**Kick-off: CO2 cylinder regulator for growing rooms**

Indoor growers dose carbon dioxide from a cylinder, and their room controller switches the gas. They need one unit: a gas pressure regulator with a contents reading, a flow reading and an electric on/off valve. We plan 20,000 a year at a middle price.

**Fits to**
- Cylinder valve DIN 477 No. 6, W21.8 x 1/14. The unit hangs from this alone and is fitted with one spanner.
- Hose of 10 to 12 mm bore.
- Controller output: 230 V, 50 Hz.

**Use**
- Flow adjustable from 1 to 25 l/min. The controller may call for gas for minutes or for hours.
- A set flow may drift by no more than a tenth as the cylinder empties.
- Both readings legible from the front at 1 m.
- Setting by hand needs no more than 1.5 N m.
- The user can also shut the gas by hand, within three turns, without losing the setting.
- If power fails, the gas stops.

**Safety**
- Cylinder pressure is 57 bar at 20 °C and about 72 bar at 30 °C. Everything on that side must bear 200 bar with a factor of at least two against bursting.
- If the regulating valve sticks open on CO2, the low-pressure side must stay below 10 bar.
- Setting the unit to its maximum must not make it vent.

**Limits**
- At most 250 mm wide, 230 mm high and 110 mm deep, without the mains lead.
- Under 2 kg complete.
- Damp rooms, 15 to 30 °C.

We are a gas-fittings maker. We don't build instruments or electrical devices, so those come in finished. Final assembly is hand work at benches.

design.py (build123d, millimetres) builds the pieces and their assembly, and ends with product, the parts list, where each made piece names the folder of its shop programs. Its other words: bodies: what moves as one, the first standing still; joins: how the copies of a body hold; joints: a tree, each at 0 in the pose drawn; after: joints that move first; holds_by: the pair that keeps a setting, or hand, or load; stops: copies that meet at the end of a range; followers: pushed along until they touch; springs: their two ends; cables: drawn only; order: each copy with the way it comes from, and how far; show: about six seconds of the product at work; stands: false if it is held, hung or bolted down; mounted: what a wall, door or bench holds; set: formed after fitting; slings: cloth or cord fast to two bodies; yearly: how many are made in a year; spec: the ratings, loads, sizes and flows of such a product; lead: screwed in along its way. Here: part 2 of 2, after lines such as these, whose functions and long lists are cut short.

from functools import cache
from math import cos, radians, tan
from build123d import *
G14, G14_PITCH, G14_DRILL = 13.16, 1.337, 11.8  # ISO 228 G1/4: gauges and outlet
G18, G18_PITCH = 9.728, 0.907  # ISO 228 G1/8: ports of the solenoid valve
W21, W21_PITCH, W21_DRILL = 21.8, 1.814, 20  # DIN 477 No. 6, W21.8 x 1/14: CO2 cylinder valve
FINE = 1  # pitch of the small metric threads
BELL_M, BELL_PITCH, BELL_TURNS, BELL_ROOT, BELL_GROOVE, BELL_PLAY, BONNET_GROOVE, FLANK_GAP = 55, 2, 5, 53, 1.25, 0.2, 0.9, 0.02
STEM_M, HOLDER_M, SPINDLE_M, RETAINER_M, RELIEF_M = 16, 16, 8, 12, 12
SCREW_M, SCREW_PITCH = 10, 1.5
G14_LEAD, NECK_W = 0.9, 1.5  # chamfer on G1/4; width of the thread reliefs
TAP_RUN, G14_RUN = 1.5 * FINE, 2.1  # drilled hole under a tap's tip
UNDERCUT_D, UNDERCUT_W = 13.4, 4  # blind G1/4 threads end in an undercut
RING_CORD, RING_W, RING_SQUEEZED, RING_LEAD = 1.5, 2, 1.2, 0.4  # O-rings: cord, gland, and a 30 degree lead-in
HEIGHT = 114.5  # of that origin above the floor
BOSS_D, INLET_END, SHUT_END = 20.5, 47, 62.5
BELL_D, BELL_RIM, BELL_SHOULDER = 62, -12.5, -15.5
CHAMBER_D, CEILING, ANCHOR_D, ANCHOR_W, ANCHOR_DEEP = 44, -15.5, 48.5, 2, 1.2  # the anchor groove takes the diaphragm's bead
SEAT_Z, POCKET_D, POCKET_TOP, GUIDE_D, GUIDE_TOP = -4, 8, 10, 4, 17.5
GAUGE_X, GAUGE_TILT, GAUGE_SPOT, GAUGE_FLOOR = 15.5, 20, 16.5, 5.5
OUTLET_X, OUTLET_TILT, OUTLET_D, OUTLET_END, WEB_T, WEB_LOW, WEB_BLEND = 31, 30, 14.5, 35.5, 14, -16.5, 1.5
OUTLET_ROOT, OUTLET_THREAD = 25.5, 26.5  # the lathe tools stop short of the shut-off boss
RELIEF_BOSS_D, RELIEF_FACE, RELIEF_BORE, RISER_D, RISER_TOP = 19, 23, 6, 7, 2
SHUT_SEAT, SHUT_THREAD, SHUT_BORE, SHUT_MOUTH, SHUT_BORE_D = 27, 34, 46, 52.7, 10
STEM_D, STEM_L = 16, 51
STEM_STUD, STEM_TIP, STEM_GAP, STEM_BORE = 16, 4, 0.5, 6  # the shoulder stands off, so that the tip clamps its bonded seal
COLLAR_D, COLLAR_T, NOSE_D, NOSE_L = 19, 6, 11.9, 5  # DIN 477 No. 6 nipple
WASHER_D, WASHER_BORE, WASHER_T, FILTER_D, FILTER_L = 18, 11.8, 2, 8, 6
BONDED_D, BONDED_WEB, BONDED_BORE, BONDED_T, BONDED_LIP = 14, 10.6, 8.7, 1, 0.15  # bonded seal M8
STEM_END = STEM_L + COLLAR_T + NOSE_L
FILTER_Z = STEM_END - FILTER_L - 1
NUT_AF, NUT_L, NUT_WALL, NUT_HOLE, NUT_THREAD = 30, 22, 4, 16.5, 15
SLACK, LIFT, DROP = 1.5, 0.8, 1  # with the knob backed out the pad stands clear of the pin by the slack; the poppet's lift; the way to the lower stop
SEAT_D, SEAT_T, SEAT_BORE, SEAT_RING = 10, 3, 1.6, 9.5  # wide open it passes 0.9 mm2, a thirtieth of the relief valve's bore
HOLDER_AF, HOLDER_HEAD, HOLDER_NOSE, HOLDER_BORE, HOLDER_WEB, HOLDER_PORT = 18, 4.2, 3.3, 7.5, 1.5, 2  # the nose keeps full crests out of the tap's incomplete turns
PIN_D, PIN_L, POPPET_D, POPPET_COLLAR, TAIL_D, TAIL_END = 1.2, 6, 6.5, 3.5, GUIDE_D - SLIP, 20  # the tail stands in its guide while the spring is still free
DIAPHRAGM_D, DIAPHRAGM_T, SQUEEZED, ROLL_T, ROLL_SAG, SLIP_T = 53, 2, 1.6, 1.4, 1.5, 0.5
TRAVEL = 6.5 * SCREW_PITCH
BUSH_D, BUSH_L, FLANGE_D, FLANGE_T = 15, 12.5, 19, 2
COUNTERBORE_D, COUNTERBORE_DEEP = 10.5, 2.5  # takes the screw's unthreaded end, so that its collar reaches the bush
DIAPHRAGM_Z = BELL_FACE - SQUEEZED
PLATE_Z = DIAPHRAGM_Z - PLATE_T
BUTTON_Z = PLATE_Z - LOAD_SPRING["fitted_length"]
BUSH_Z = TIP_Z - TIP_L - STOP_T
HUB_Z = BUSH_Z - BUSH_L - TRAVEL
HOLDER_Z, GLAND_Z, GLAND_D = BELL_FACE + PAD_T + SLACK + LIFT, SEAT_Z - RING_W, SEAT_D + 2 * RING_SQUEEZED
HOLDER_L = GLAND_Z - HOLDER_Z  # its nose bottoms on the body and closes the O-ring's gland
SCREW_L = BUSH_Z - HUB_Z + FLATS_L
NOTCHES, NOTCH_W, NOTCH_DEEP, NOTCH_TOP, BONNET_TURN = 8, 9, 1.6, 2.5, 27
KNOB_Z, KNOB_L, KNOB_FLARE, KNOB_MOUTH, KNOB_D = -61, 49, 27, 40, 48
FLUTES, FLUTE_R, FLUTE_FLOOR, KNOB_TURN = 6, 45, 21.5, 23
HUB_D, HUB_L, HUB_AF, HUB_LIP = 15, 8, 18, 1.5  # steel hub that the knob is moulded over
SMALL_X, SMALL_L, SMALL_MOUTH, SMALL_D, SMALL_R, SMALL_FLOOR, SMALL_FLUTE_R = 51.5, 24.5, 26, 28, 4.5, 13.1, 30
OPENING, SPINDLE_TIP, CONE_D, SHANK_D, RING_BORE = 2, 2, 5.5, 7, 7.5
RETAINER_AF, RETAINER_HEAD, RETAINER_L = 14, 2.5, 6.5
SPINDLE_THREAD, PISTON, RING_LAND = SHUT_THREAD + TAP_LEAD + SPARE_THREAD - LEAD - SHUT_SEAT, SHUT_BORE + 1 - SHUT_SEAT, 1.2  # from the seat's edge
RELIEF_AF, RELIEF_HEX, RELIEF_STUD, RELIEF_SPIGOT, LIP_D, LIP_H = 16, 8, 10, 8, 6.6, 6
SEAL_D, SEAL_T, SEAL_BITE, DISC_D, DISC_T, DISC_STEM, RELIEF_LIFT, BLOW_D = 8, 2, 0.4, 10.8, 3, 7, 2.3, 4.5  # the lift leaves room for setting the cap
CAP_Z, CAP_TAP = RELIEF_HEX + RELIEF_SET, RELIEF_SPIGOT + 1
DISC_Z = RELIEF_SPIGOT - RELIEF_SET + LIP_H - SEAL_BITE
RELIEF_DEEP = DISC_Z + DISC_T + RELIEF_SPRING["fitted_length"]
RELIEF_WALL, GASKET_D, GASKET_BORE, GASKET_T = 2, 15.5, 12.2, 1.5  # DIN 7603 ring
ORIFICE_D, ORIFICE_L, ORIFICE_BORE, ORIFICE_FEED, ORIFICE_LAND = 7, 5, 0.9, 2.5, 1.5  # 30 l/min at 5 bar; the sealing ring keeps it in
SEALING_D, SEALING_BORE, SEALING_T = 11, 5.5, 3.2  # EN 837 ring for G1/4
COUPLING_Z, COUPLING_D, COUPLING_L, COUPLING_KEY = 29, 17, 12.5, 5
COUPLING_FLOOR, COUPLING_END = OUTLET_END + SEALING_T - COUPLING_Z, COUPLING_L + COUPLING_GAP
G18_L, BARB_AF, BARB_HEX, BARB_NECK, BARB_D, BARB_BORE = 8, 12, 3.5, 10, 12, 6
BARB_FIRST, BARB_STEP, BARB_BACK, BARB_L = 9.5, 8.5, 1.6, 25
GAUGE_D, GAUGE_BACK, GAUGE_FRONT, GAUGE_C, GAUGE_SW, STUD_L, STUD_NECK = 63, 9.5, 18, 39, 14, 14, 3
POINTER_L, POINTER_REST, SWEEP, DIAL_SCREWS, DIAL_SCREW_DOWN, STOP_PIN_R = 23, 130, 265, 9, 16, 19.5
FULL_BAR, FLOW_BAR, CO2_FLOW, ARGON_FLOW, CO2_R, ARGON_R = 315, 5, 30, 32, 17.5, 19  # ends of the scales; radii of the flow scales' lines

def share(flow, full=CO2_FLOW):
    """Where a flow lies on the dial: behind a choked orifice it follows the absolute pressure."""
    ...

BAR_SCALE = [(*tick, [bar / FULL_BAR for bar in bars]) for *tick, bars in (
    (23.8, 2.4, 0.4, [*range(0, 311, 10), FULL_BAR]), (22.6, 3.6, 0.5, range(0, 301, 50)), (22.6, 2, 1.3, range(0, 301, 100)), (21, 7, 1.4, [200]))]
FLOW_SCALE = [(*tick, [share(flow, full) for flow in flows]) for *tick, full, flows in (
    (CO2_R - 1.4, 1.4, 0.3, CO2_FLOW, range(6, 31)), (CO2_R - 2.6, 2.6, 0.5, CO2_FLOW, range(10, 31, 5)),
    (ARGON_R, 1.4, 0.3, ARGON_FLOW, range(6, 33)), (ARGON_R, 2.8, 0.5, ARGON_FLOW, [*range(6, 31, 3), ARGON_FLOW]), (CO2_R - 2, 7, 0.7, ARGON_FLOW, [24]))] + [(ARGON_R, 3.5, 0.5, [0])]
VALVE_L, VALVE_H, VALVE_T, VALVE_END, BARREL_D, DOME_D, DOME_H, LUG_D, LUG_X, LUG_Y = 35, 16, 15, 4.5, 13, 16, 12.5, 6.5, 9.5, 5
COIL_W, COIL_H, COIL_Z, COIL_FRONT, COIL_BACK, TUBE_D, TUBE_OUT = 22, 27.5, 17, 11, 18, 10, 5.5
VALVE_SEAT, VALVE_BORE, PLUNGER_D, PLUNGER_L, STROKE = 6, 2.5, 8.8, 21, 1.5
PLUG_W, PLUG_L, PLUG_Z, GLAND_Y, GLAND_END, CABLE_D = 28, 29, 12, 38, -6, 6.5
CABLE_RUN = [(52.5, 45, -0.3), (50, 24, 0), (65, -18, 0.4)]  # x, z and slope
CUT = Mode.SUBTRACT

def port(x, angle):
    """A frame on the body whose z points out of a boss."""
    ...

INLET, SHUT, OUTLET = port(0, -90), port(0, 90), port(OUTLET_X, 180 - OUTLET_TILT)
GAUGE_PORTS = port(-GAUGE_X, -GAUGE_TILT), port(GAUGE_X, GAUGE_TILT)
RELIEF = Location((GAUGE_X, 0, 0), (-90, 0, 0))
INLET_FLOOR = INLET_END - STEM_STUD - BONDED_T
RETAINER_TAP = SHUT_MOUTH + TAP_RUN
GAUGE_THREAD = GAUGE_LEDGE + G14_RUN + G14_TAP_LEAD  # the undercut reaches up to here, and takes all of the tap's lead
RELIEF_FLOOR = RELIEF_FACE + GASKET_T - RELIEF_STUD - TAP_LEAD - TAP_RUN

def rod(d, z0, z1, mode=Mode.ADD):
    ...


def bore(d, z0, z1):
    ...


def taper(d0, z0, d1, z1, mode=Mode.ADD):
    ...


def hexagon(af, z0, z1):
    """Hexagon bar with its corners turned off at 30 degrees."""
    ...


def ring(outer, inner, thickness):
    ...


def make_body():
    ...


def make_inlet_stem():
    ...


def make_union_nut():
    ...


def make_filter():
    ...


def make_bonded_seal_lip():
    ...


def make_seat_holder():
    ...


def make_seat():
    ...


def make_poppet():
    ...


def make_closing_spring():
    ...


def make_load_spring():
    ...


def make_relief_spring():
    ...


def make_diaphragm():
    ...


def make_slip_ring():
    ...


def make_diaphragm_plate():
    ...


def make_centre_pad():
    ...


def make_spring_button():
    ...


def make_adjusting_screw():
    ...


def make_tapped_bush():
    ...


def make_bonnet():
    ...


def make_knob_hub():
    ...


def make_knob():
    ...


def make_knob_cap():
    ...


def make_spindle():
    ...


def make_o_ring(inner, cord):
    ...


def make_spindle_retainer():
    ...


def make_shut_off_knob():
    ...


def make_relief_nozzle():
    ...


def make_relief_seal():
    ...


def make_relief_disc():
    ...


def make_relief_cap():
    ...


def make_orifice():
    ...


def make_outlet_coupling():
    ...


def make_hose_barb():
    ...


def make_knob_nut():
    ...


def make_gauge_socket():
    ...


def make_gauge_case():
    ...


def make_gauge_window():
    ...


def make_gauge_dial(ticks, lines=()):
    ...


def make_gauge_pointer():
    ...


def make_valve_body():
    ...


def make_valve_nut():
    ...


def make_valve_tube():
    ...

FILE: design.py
def make_valve_plunger():
    with BuildPart() as plunger:
        taper(5, VALVE_SEAT, PLUNGER_D, VALVE_SEAT + 3)
        rod(PLUNGER_D, VALVE_SEAT + 3, VALVE_SEAT + PLUNGER_L)
    return plunger.part

def make_valve_coil():
    with BuildPart() as block:
        with Locations((0, (COIL_BACK - COIL_FRONT) / 2, COIL_Z + COIL_H / 2)):
            Box(COIL_W, COIL_FRONT + COIL_BACK, COIL_H)
        fillet(block.edges(), 0.8)
        with Locations((-COIL_W / 2, 3, COIL_Z + COIL_H / 2 - 2), (COIL_W / 2, 3, COIL_Z + COIL_H / 2 - 2)):  # panels in the sides
            Box(0.8, 14, 18, mode=CUT)
        bore(TUBE_D, COIL_Z, COIL_Z + COIL_H)
        with BuildSketch(Plane.XZ.offset(-COIL_BACK)):  # the connector behind it
            with Locations((0, PLUG_Z + PLUG_W / 2)):
                RectangleRounded(PLUG_W, PLUG_W, 3)
        extrude(amount=-PLUG_L)
        with Locations((0, GLAND_Y, 0)):  # its cable gland
            rod(15, GLAND_END + 6, PLUG_Z)
            hexagon(16, GLAND_END, GLAND_END + 6)
            bore(CABLE_D, GLAND_END, PLUG_Z)
    return block.part


BASE = Pos(0, 0, HEIGHT)
DOWN = Rot(180, 0, 0)
STEM_AT = BASE * INLET * Pos(0, 0, INLET_END)
SHUT_AT, OUTLET_AT = BASE * SHUT, BASE * OUTLET
RELIEF_AT = BASE * RELIEF * Pos(0, 0, RELIEF_FACE + GASKET_T)
GAUGES_AT = [BASE * p * Pos(0, 0, GAUGE_FLOOR + SEALING_T + STUD_L) for p in GAUGE_PORTS]
VALVE_Z = COUPLING_Z + COUPLING_END
VALVE_AT = OUTLET_AT * Pos(0, 0, VALVE_Z + VALVE_L / 2) * Rot(0, -90, 0)


def level(z, turn=0):
    """A place on the bonnet's axis."""
    return Location((0, 0, HEIGHT + z), (0, 0, turn))


if __name__ == "__main__":
    socket, case, window, pointer = make_gauge_socket(), make_gauge_case(), make_gauge_window(), make_gauge_pointer()
    sealing_ring = ring(SEALING_D, SEALING_BORE, SEALING_T)  # soft metal rings are at their size before tightening
    assembly = Compound(children=[
        BASE * make_body(),  # Body-1
        STEM_AT * make_inlet_stem(),  # Inlet stem-1
        STEM_AT * Pos(0, 0, STEM_L - NUT_WALL) * make_union_nut(),  # Union nut-1
        STEM_AT * Pos(0, 0, STEM_L + COLLAR_T) * ring(WASHER_D, WASHER_BORE, WASHER_T),  # Inlet washer-1
        STEM_AT * Pos(0, 0, FILTER_Z) * make_filter(),  # Inlet filter-1
        level(SEAT_Z + POPPET_COLLAR) * make_closing_spring(),  # Closing spring-1
        level(SEAT_Z) * make_poppet(),  # Poppet-1
        level(SEAT_Z) * make_seat(),  # Seat-1
        level(SEAT_Z - RING_W / 2) * make_o_ring(SEAT_RING, RING_CORD),  # Seat O-ring-1
        level(HOLDER_Z) * make_seat_holder(),  # Seat holder-1
        level(DIAPHRAGM_Z) * make_diaphragm(),  # Diaphragm-1
        level(DIAPHRAGM_Z) * make_diaphragm_plate(),  # Diaphragm plate-1
        level(DIAPHRAGM_Z) * make_centre_pad(),  # Centre pad-1
        level(DIAPHRAGM_Z - SLIP_T) * make_slip_ring(),  # Slip ring-1

        level(BUTTON_Z) * make_load_spring(),  # Load spring-1
        level(BUTTON_Z) * make_spring_button(),  # Spring button-1
        level(BELL_SHOULDER, BONNET_TURN) * make_bonnet(),  # Bonnet-1
        level(BUSH_Z) * make_tapped_bush(),  # Tapped bush-1
        level(BUSH_Z, KNOB_TURN) * make_adjusting_screw(),  # Adjusting screw-1
        level(HUB_Z, KNOB_TURN) * make_knob_hub(),  # Knob hub-1
        level(KNOB_Z, KNOB_TURN) * make_knob(),  # Knob-1
        level(HUB_Z - HUB_L) * DOWN * make_knob_nut(),  # Knob nut-1
        level(KNOB_Z - KNOB_L, KNOB_TURN) * make_knob_cap(),  # Knob cap-1
        SHUT_AT * Pos(0, 0, SHUT_SEAT) * make_spindle(),  # Spindle-1
        SHUT_AT * Pos(0, 0, SHUT_SEAT + PISTON + RING_LAND + RING_W / 2) * make_o_ring(RING_BORE, RING_CORD),  # Spindle O-ring-1
        SHUT_AT * Pos(0, 0, SHUT_END) * make_spindle_retainer(),  # Spindle retainer-1
        SHUT_AT * Pos(0, 0, SMALL_X) * DOWN * make_shut_off_knob(),  # Shut-off knob-1
        RELIEF_AT * Pos(0, 0, -GASKET_T) * ring(GASKET_D, GASKET_BORE, GASKET_T),  # Relief gasket-1
        RELIEF_AT * make_relief_nozzle(),  # Relief nozzle-1
        RELIEF_AT * Pos(0, 0, CAP_Z + DISC_Z) * make_relief_seal(),  # Relief seal-1
        RELIEF_AT * Pos(0, 0, CAP_Z + DISC_Z) * make_relief_disc(),  # Relief disc-1
        RELIEF_AT * Pos(0, 0, CAP_Z + DISC_Z + DISC_T) * make_relief_spring(),  # Relief spring-1
        RELIEF_AT * Pos(0, 0, CAP_Z) * make_relief_cap(),  # Relief cap-1
        OUTLET_AT * Pos(0, 0, OUTLET_END - ORIFICE_L) * make_orifice(),  # Orifice-1
        *[BASE * p * Pos(0, 0, GAUGE_FLOOR) * sealing_ring for p in GAUGE_PORTS],  # Sealing ring
        OUTLET_AT * Pos(0, 0, OUTLET_END) * sealing_ring,  # Sealing ring-3
        BASE * INLET * Pos(0, 0, INLET_FLOOR) * ring(BONDED_D, BONDED_WEB, BONDED_T),  # Bonded seal ring-1
        BASE * INLET * Pos(0, 0, INLET_FLOOR) * make_bonded_seal_lip(),  # Bonded seal lip-1
        OUTLET_AT * Pos(0, 0, COUPLING_Z) * make_outlet_coupling(),  # Outlet coupling-1
        OUTLET_AT * Pos(0, 0, VALVE_Z + VALVE_L) * make_hose_barb(),  # Hose barb-1
        GAUGES_AT[0] * socket,  # Contents gauge socket-1
        GAUGES_AT[0] * case,  # Contents gauge case-1
        GAUGES_AT[0] * make_gauge_dial(BAR_SCALE),  # Contents gauge dial-1
        GAUGES_AT[0] * pointer,  # Contents gauge pointer-1
        GAUGES_AT[0] * window,  # Contents gauge window-1
        GAUGES_AT[1] * socket,  # Flow gauge socket-1
        GAUGES_AT[1] * case,  # Flow gauge case-1
        GAUGES_AT[1] * make_gauge_dial(FLOW_SCALE, (CO2_R, ARGON_R)),  # Flow gauge dial-1
        GAUGES_AT[1] * pointer,  # Flow gauge pointer-1
        GAUGES_AT[1] * window,  # Flow gauge window-1
        VALVE_AT * make_valve_body(),  # Solenoid valve body-1
        VALVE_AT * make_valve_nut(),  # Solenoid tube nut-1
        VALVE_AT * make_valve_tube(),  # Solenoid guide tube-1
        VALVE_AT * make_valve_plunger(),  # Solenoid plunger-1
        VALVE_AT * make_valve_coil(),  # Solenoid coil-1
    ])


def at(place, z=0, x=0, y=0):
    return list((place * Pos(x, y, z)).position)


def way(place, z=1, x=0, y=0):
    return list(Vector(at(place, z, x, y)) - place.position)


def made(name, material, finish, *threads, **more):
    return {name: {"folder": name.lower().replace(" ", "_").replace("-", "_"), "material": material, "finish": finish, **({"threads": list(threads)} if threads else {}), **more}}


def thread(male, d, pitch, z0, z1, place=Location()):
    return {"male": male, "d": d, "pitch": pitch, "from": at(place, z0), "to": at(place, z1)}


def gauge(name, unit):
    return {
        f"{name} socket": {"bought": unit, "material": "brass", "finish": "brass", "grams": 55, "threads": [thread(True, G14, G14_PITCH, -STUD_NECK, G14_LEAD - STUD_L)]},
        f"{name} case": {"bought": unit, "material": "steel DC01", "finish": "#a39a6e paint", "inside": "dark grey paint", "grams": 45},
        f"{name} dial": {"bought": unit, "material": "aluminium", "finish": "white paint", "grams": 4},
        f"{name} pointer": {"bought": unit, "material": "aluminium", "finish": "black paint", "grams": 0.3},
        f"{name} window": {"bought": unit, "material": "PC", "finish": "clear", "grams": 4},
    }


BRASS, SOLENOID = "brass C360", "solenoid valve 2/2, closed at rest, bore 2.5, 10 bar, coil 230 V AC 10 VA, with connector and earthed mains lead"
BONDED_SEAL = "bonded seal M8, 8.7 x 14 x 1, nitrile, 400 bar"
GAUGE_PARTS = [[f"{g} gauge {p}-1" for p in ("socket", "case", "dial", "pointer", "window")] for g in ("Contents", "Flow")]
SOLENOID_PARTS = [f"Solenoid {p}-1" for p in ("valve body", "tube nut", "guide tube", "plunger", "coil")]
ALL_OPEN = {"diaphragm": SLACK + LIFT, "shut-off": 360 * OPENING / FINE, "plunger": STROKE}
Z = [0, 0, 1]
BELOW = [0, 0, -1]

product = {
    "name": "CO2 cylinder regulator with two gauges and solenoid valve",
    "yearly": 20000,
    "pieces": {
        **made("Body", "brass CW617N", "brass",
               thread(True, G14, G14_PITCH, OUTLET_END, OUTLET_THREAD, OUTLET), thread(False, HOLDER_M, FINE, CEILING, GLAND_Z - TAP_RUN),
               thread(False, STEM_M, FINE, INLET_END, INLET_FLOOR + TAP_RUN, INLET),
               thread(False, RETAINER_M, FINE, SHUT_END, RETAINER_TAP, SHUT), thread(False, SPINDLE_M, FINE, SHUT_BORE, SHUT_THREAD, SHUT),
               thread(False, RELIEF_M, FINE, RELIEF_FACE, RELIEF_FLOOR + TAP_RUN, RELIEF), *[thread(False, G14, G14_PITCH, GAUGE_SPOT + 1, GAUGE_THREAD, p) for p in GAUGE_PORTS]),
        **made("Inlet stem", BRASS, "brass", thread(True, STEM_M, FINE, STEM_TIP - STEM_STUD, STEM_GAP - NECK_W)),
        **made("Union nut", BRASS, "brass", thread(False, W21, W21_PITCH, NUT_L, NUT_L - NUT_THREAD)),
        "Inlet washer": {"bought": "cylinder valve washer DIN 477, 18 x 11.8 x 2", "material": "PA6", "finish": "white plastic", "grams": 0.3},
        "Inlet filter": {"bought": "porous sintered bronze filter 8 x 6", "material": "sintered bronze", "finish": "bronze", "grams": 1.6},
        **made("Closing spring", "stainless steel 304", "stainless steel"),
        **made("Poppet", "stainless steel 303", "stainless steel"),
        **made("Seat", "acetal (POM)", "white plastic"),
        "Seat O-ring": {"bought": "ORING 9.5x1.5", "material": "rubber NBR"},
        **made("Seat holder", BRASS, "brass", thread(True, HOLDER_M, FINE, HOLDER_L - HOLDER_NOSE, HOLDER_HEAD + NECK_W)),
        **made("Diaphragm", "rubber NBR", "black rubber"),
        **made("Diaphragm plate", "sintered steel", "blackened steel"),
        **made("Centre pad", "brass C260", "brass", set=True),
        **made("Slip ring", "PET", "white plastic"),
        **made("Load spring", "spring steel", "zinc steel"),
        **made("Spring button", "structural steel S355", "zinc steel"),
        **made("Bonnet", "zinc", "black paint"),
        **made("Tapped bush", BRASS, "brass", thread(False, SCREW_M, SCREW_PITCH, -COUNTERBORE_DEEP, -BUSH_L)),
        **made("Adjusting screw", "cold-heading steel C10C", "zinc steel", thread(True, SCREW_M, SCREW_PITCH, -SCREW_L, -SCREW_PITCH)),
        **made("Knob hub", "sintered steel", "blackened steel"),
        **made("Knob", "ABS", "black plastic"),
        "Knob nut": {"bought": "ISO4032 M10"},
        **made("Knob cap", "ABS", "black plastic"),
        **made("Spindle", BRASS, "brass", thread(True, SPINDLE_M, FINE, SPINDLE_THREAD, PISTON - NECK_W)),
        "Spindle O-ring": {"bought": "ORING 7.5x1.5", "material": "rubber NBR"},
        **made("Spindle retainer", BRASS, "brass", thread(True, RETAINER_M, FINE, -RETAINER_L, -NECK_W)),
        **made("Shut-off knob", "ABS", "black plastic"),
        "Bonded seal ring": {"bought": BONDED_SEAL, "material": "zinc steel", "finish": "zinc steel", "grams": 0.5},
        "Bonded seal lip": {"bought": BONDED_SEAL, "material": "rubber NBR", "finish": "black rubber", "grams": 0.04},
        "Relief gasket": {"bought": "flat sealing ring DIN 7603 12 x 15.5 x 1.5, copper, for M12", "material": "copper", "finish": "copper", "grams": 1},
        **made("Relief nozzle", BRASS, "brass", thread(True, RELIEF_M, FINE, -RELIEF_STUD, -NECK_W), thread(True, RELIEF_M, FINE, RELIEF_HEX + RELIEF_SPIGOT, RELIEF_HEX + NECK_W)),
        **made("Relief seal", "rubber NBR", "black rubber"),
        **made("Relief disc", BRASS, "brass"),
        **made("Relief spring", "stainless steel 304", "stainless steel"),
        **made("Relief cap", BRASS, "brass", thread(False, RELIEF_M, FINE, 0, CAP_TAP)),
        **made("Orifice", BRASS, "brass"),
        "Sealing ring": {"bought": "gauge sealing ring EN 837 for G1/4, 11 x 5.5 x 3.2", "material": "aluminium", "finish": "aluminium", "grams": 0.6},
        **made("Outlet coupling", BRASS, "brass", thread(False, G14, G14_PITCH, 0, COUPLING_FLOOR - UNDERCUT_W),
               thread(True, G18, G18_PITCH, COUPLING_END + G18_L, COUPLING_L + NECK_W)),
        **made("Hose barb", BRASS, "brass", thread(True, G18, G18_PITCH, -G18_L, -NECK_W)),
        **gauge("Contents gauge", "pressure gauge 63 EN 562, 0 to 315 bar, G1/4 below"),
        **gauge("Flow gauge", "flow gauge 63 EN 562, 0 to 30 l/min at 5 bar, bears 10 bar, G1/4 below"),
        "Solenoid valve body": {"bought": SOLENOID, "material": "PPS-GF40", "finish": "#4a423c plastic", "grams": 12,
                                "threads": [thread(False, G18, G18_PITCH, VALVE_L / 2, VALVE_L / 2 - G18_L - 2, port(0, a)) for a in (-90, 90)] + [thread(False, DOME_D - 4, FINE, DOME_H, DOME_H - 4)]},
        "Solenoid guide tube": {"bought": SOLENOID, "material": "stainless steel 304", "finish": "stainless steel", "grams": 14},
        "Solenoid tube nut": {"bought": SOLENOID, "material": "brass", "finish": "brass", "grams": 5, "threads": [thread(True, DOME_D - 4, FINE, DOME_H, DOME_H - 4)]},
        "Solenoid plunger": {"bought": SOLENOID, "material": "stainless steel 430", "finish": "stainless steel", "grams": 9},
        "Solenoid coil": {"bought": SOLENOID, "material": "PA6-GF30 V0 over copper", "finish": "#26262a plastic", "grams": 75},
    },
    "bodies": {
        "frame": ["Body-1"],
        "union nut": ["Union nut-1"],
        "knob": ["Adjusting screw-1", "Knob hub-1", "Knob-1", "Knob nut-1", "Knob cap-1"],
        "button": ["Spring button-1"],
        "plate": ["Diaphragm plate-1", "Centre pad-1"],
        "poppet": ["Poppet-1"],
        "spindle": ["Spindle-1", "Spindle O-ring-1", "Shut-off knob-1"],
        "relief": ["Relief disc-1", "Relief seal-1"],
        "plunger": ["Solenoid plunger-1"],
        "contents pointer": ["Contents gauge pointer-1"],
        "flow pointer": ["Flow gauge pointer-1"],
    },
    "joins": [
        ["Inlet filter-1", "Inlet stem-1", "press"], ["Inlet washer-1", "Inlet stem-1", "press"], ["Tapped bush-1", "Bonnet-1", "press"], ["Orifice-1", "Body-1", "press"],
        ["Centre pad-1", "Diaphragm plate-1", "stake"], ["Knob cap-1", "Knob-1", "snap"], ["Shut-off knob-1", "Spindle-1", "press"], ["Relief seal-1", "Relief disc-1", "glue"],
        *[[parts[4], parts[1], "press"] for parts in GAUGE_PARTS], ["Solenoid guide tube-1", "Solenoid tube nut-1", "crimp"], ["Knob-1", "Knob hub-1", "overmould"],
        # These are screwed, with a compound that locks and seals the thread
        *[[copy, "Body-1", "glue"] for copy in ("Inlet stem-1", "Outlet coupling-1", "Spindle retainer-1")], ["Knob nut-1", "Adjusting screw-1", "glue"],
        ["Relief cap-1", "Relief nozzle-1", "glue"], ["Outlet coupling-1", "Solenoid valve body-1", "glue"], ["Hose barb-1", "Solenoid valve body-1", "glue"],
    ],
    "joints": [
        {"name": "union nut", "type": "turn-slide", "on": "frame", "moves": "union nut", "at": at(STEM_AT, STEM_L), "axis": way(STEM_AT), "range": [NUT_WALL - STEM_L, 0]},
        {"name": "set", "type": "screw", "on": "frame", "moves": "knob", "at": at(BASE, BUSH_Z), "axis": Z, "pitch": SCREW_PITCH, "range": [0, 360 * TRAVEL / SCREW_PITCH]},
        {"name": "button", "type": "slide", "on": "frame", "moves": "button", "at": at(BASE, BUTTON_Z), "axis": Z, "range": [0, TRAVEL]},
        # The plate floats on its rubber and its spring, with no guide of its own
        {"name": "diaphragm", "type": "slide", "on": "frame", "moves": "plate", "at": at(BASE, DIAPHRAGM_Z), "axis": Z, "range": [-DROP, SLACK + LIFT], "holds_by": "load", "after": {"set": 360 * TRAVEL / SCREW_PITCH}},
        {"name": "poppet", "type": "slide", "on": "frame", "moves": "poppet", "at": at(BASE, SEAT_Z), "axis": Z, "range": [0, LIFT]},
        {"name": "shut-off", "type": "screw", "on": "frame", "moves": "spindle", "at": at(SHUT_AT, SHUT_BORE), "axis": way(SHUT_AT), "pitch": FINE, "range": [0, 360 * OPENING / FINE]},
        {"name": "relief", "type": "slide", "on": "frame", "moves": "relief", "at": at(RELIEF_AT, CAP_Z + DISC_Z), "axis": way(RELIEF_AT), "range": [0, RELIEF_LIFT], "holds_by": "load"},
        # The valve's own spring shuts the plunger and its coil lifts it
        {"name": "plunger", "type": "slide", "on": "frame", "moves": "plunger", "at": at(VALVE_AT, COIL_Z), "axis": way(VALVE_AT), "range": [0, STROKE], "holds_by": "load"},
        *[{"name": name, "type": "hinge", "on": "frame", "moves": f"{name} pointer", "at": at(place, GAUGE_C), "axis": [0, 1, 0], "range": [0, SWEEP], "holds_by": "load"}
          for name, place in zip(("contents", "flow"), GAUGES_AT)],
    ],
    "stops": [
        {"joint": "set", "at": 0, "between": ["Adjusting screw-1", "Tapped bush-1"]},
        {"joint": "set", "at": 360 * TRAVEL / SCREW_PITCH, "between": ["Knob hub-1", "Tapped bush-1"]},
        {"joint": "diaphragm", "at": SLACK + LIFT, "between": ["Centre pad-1", "Seat holder-1"]},
        {"joint": "diaphragm", "at": -DROP, "between": ["Diaphragm plate-1", "Bonnet-1"]},
        {"joint": "poppet", "at": 0, "between": ["Poppet-1", "Seat-1"]},
        {"joint": "shut-off", "at": 0, "between": ["Spindle-1", "Body-1"]},
        {"joint": "shut-off", "at": 360 * OPENING / FINE, "between": ["Spindle-1", "Spindle retainer-1"]},
        {"joint": "relief", "at": RELIEF_LIFT, "between": ["Relief disc-1", "Relief cap-1"]},
    ],
    "slings": [["Diaphragm-1", "frame", "plate"]],
    "followers": [
        {"joint": "button", "between": ["Spring button-1", "Adjusting screw-1"], "toward": -1},
        {"joint": "poppet", "between": ["Poppet-1", "Centre pad-1"], "toward": -1},
    ],
    "springs": [
        {"copy": "Load spring-1", "from": ["button", at(BASE, BUTTON_Z)], "to": ["plate", at(BASE, PLATE_Z)]},
        {"copy": "Closing spring-1", "from": ["poppet", at(BASE, SEAT_Z + POPPET_COLLAR)], "to": ["frame", at(BASE, POCKET_TOP)]},
        {"copy": "Relief spring-1", "from": ["relief", at(RELIEF_AT, CAP_Z + DISC_Z + DISC_T)], "to": ["frame", at(RELIEF_AT, CAP_Z + RELIEF_DEEP)]},
    ],
    "cables": [{"d": CABLE_D, "finish": "black rubber", "through": [
        ["frame", at(VALVE_AT, PLUG_Z, y=GLAND_Y), way(VALVE_AT, -1)], ["frame", at(VALVE_AT, GLAND_END + 2, y=GLAND_Y), way(VALVE_AT, -1)],
        *[["frame", [x, GLAND_Y, z], [slope, 0, -1]] for x, z, slope in CABLE_RUN]]}],

    "order": [
        {"put": ["Body-1"]},
        *[{"put": [copy], "from": BELOW, "travel": 50} for copy in ("Closing spring-1", "Poppet-1", "Seat O-ring-1", "Seat-1", "Seat holder-1")],
        {"group": "inlet", "steps": [
            {"put": ["Inlet stem-1"]}, {"put": ["Inlet filter-1", "Inlet washer-1"], "from": way(STEM_AT), "travel": 15}, {"put": ["Union nut-1"], "from": way(STEM_AT, -1), "travel": 90}]},
        *[{"put": put, "from": way(STEM_AT), "travel": 20} for put in (["Bonded seal ring-1", "Bonded seal lip-1"], ["@inlet"])],
        {"group": "spindle", "steps": [{"put": ["Spindle-1"]}, {"put": ["Spindle O-ring-1"], "from": way(SHUT_AT, -1), "travel": 25}]},
        *[{"put": [copy], "from": way(SHUT_AT), "travel": 40} for copy in ("@spindle", "Spindle retainer-1", "Shut-off knob-1")],
        {"group": "relief disc", "steps": [{"put": ["Relief disc-1"]}, {"put": ["Relief seal-1"], "from": way(RELIEF_AT, -1), "travel": 10}]},
        *[{"put": [copy], "from": way(RELIEF_AT), "travel": 30} for copy in ("Relief gasket-1", "Relief nozzle-1", "@relief disc", "Relief spring-1", "Relief cap-1")],
        # The solenoid valve swings through the bonnet's place as it is screwed on, so it goes first
        *[{"put": put, "from": way(OUTLET_AT), "travel": 20} for put in (["Orifice-1"], ["Sealing ring-3"], ["Outlet coupling-1"], SOLENOID_PARTS, ["Hose barb-1"])],
        {"group": "diaphragm", "steps": [{"put": ["Diaphragm plate-1"]}, *[{"put": [copy], "from": Z, "travel": 15} for copy in ("Diaphragm-1", "Centre pad-1")]]},
        {"group": "bonnet", "steps": [{"put": ["Bonnet-1"]}, *[{"put": [copy], "from": Z, "travel": 100} for copy in
                                                               ("Tapped bush-1", "Adjusting screw-1", "Spring button-1", "Load spring-1", "Slip ring-1", "@diaphragm")]]},
        {"group": "knob", "steps": [{"put": ["Knob hub-1"]}, {"put": ["Knob-1"], "from": BELOW, "travel": 40}]},  # it is moulded round its hub
        {"put": ["@bonnet"], "from": BELOW, "travel": 20, "lead": BELL_PITCH, "at": at(BASE)},
        *[{"put": [copy], "from": BELOW, "travel": 55} for copy in ("@knob", "Knob nut-1", "Knob cap-1")],
        *[{"put": put, "from": way(place), "travel": 25} for k, place in enumerate(GAUGES_AT) for put in ([f"Sealing ring-{k + 1}"], GAUGE_PARTS[k])],
    ],
    "show": [
        {"move": {"contents": SWEEP * 57 / FULL_BAR}, "seconds": 0.8},
        {"move": {"shut-off": 360 * OPENING / FINE}, "seconds": 1.2},
        {"move": {"plunger": STROKE}, "seconds": 0.3},
        {"move": {"set": 1980, "diaphragm": SLACK + LIFT / 2, "flow": SWEEP * share(27)}, "seconds": 2.5},
        {"move": {"plunger": 0, "diaphragm": SLACK}, "seconds": 0.5},
    ],
    "spec": {
        "volts": 230, "watts": 10, "size": [223, None, 204], "grams": 1700,
        "mates": [["Union nut-1", "W21.8"], ["Body-1", "G1/4"]],
        "loads": [{"in": "Inlet stem-1", "bar": 200}, {"joint": "set", "newton_metres": 1.5}],
        "flows": [{"of": "carbon dioxide", "bar": 57, "in": at(STEM_AT, STEM_END - 2), "out": at(OUTLET_AT, VALVE_Z + VALVE_L + BARB_L - 8), "bore": 0.8,
                   "open": ALL_OPEN, "shut": {**ALL_OPEN, valve: 0}} for valve in ALL_OPEN],  # each valve alone stops the gas
    },
    "stands": False,
    "mounted": ["Inlet stem-1"],
}
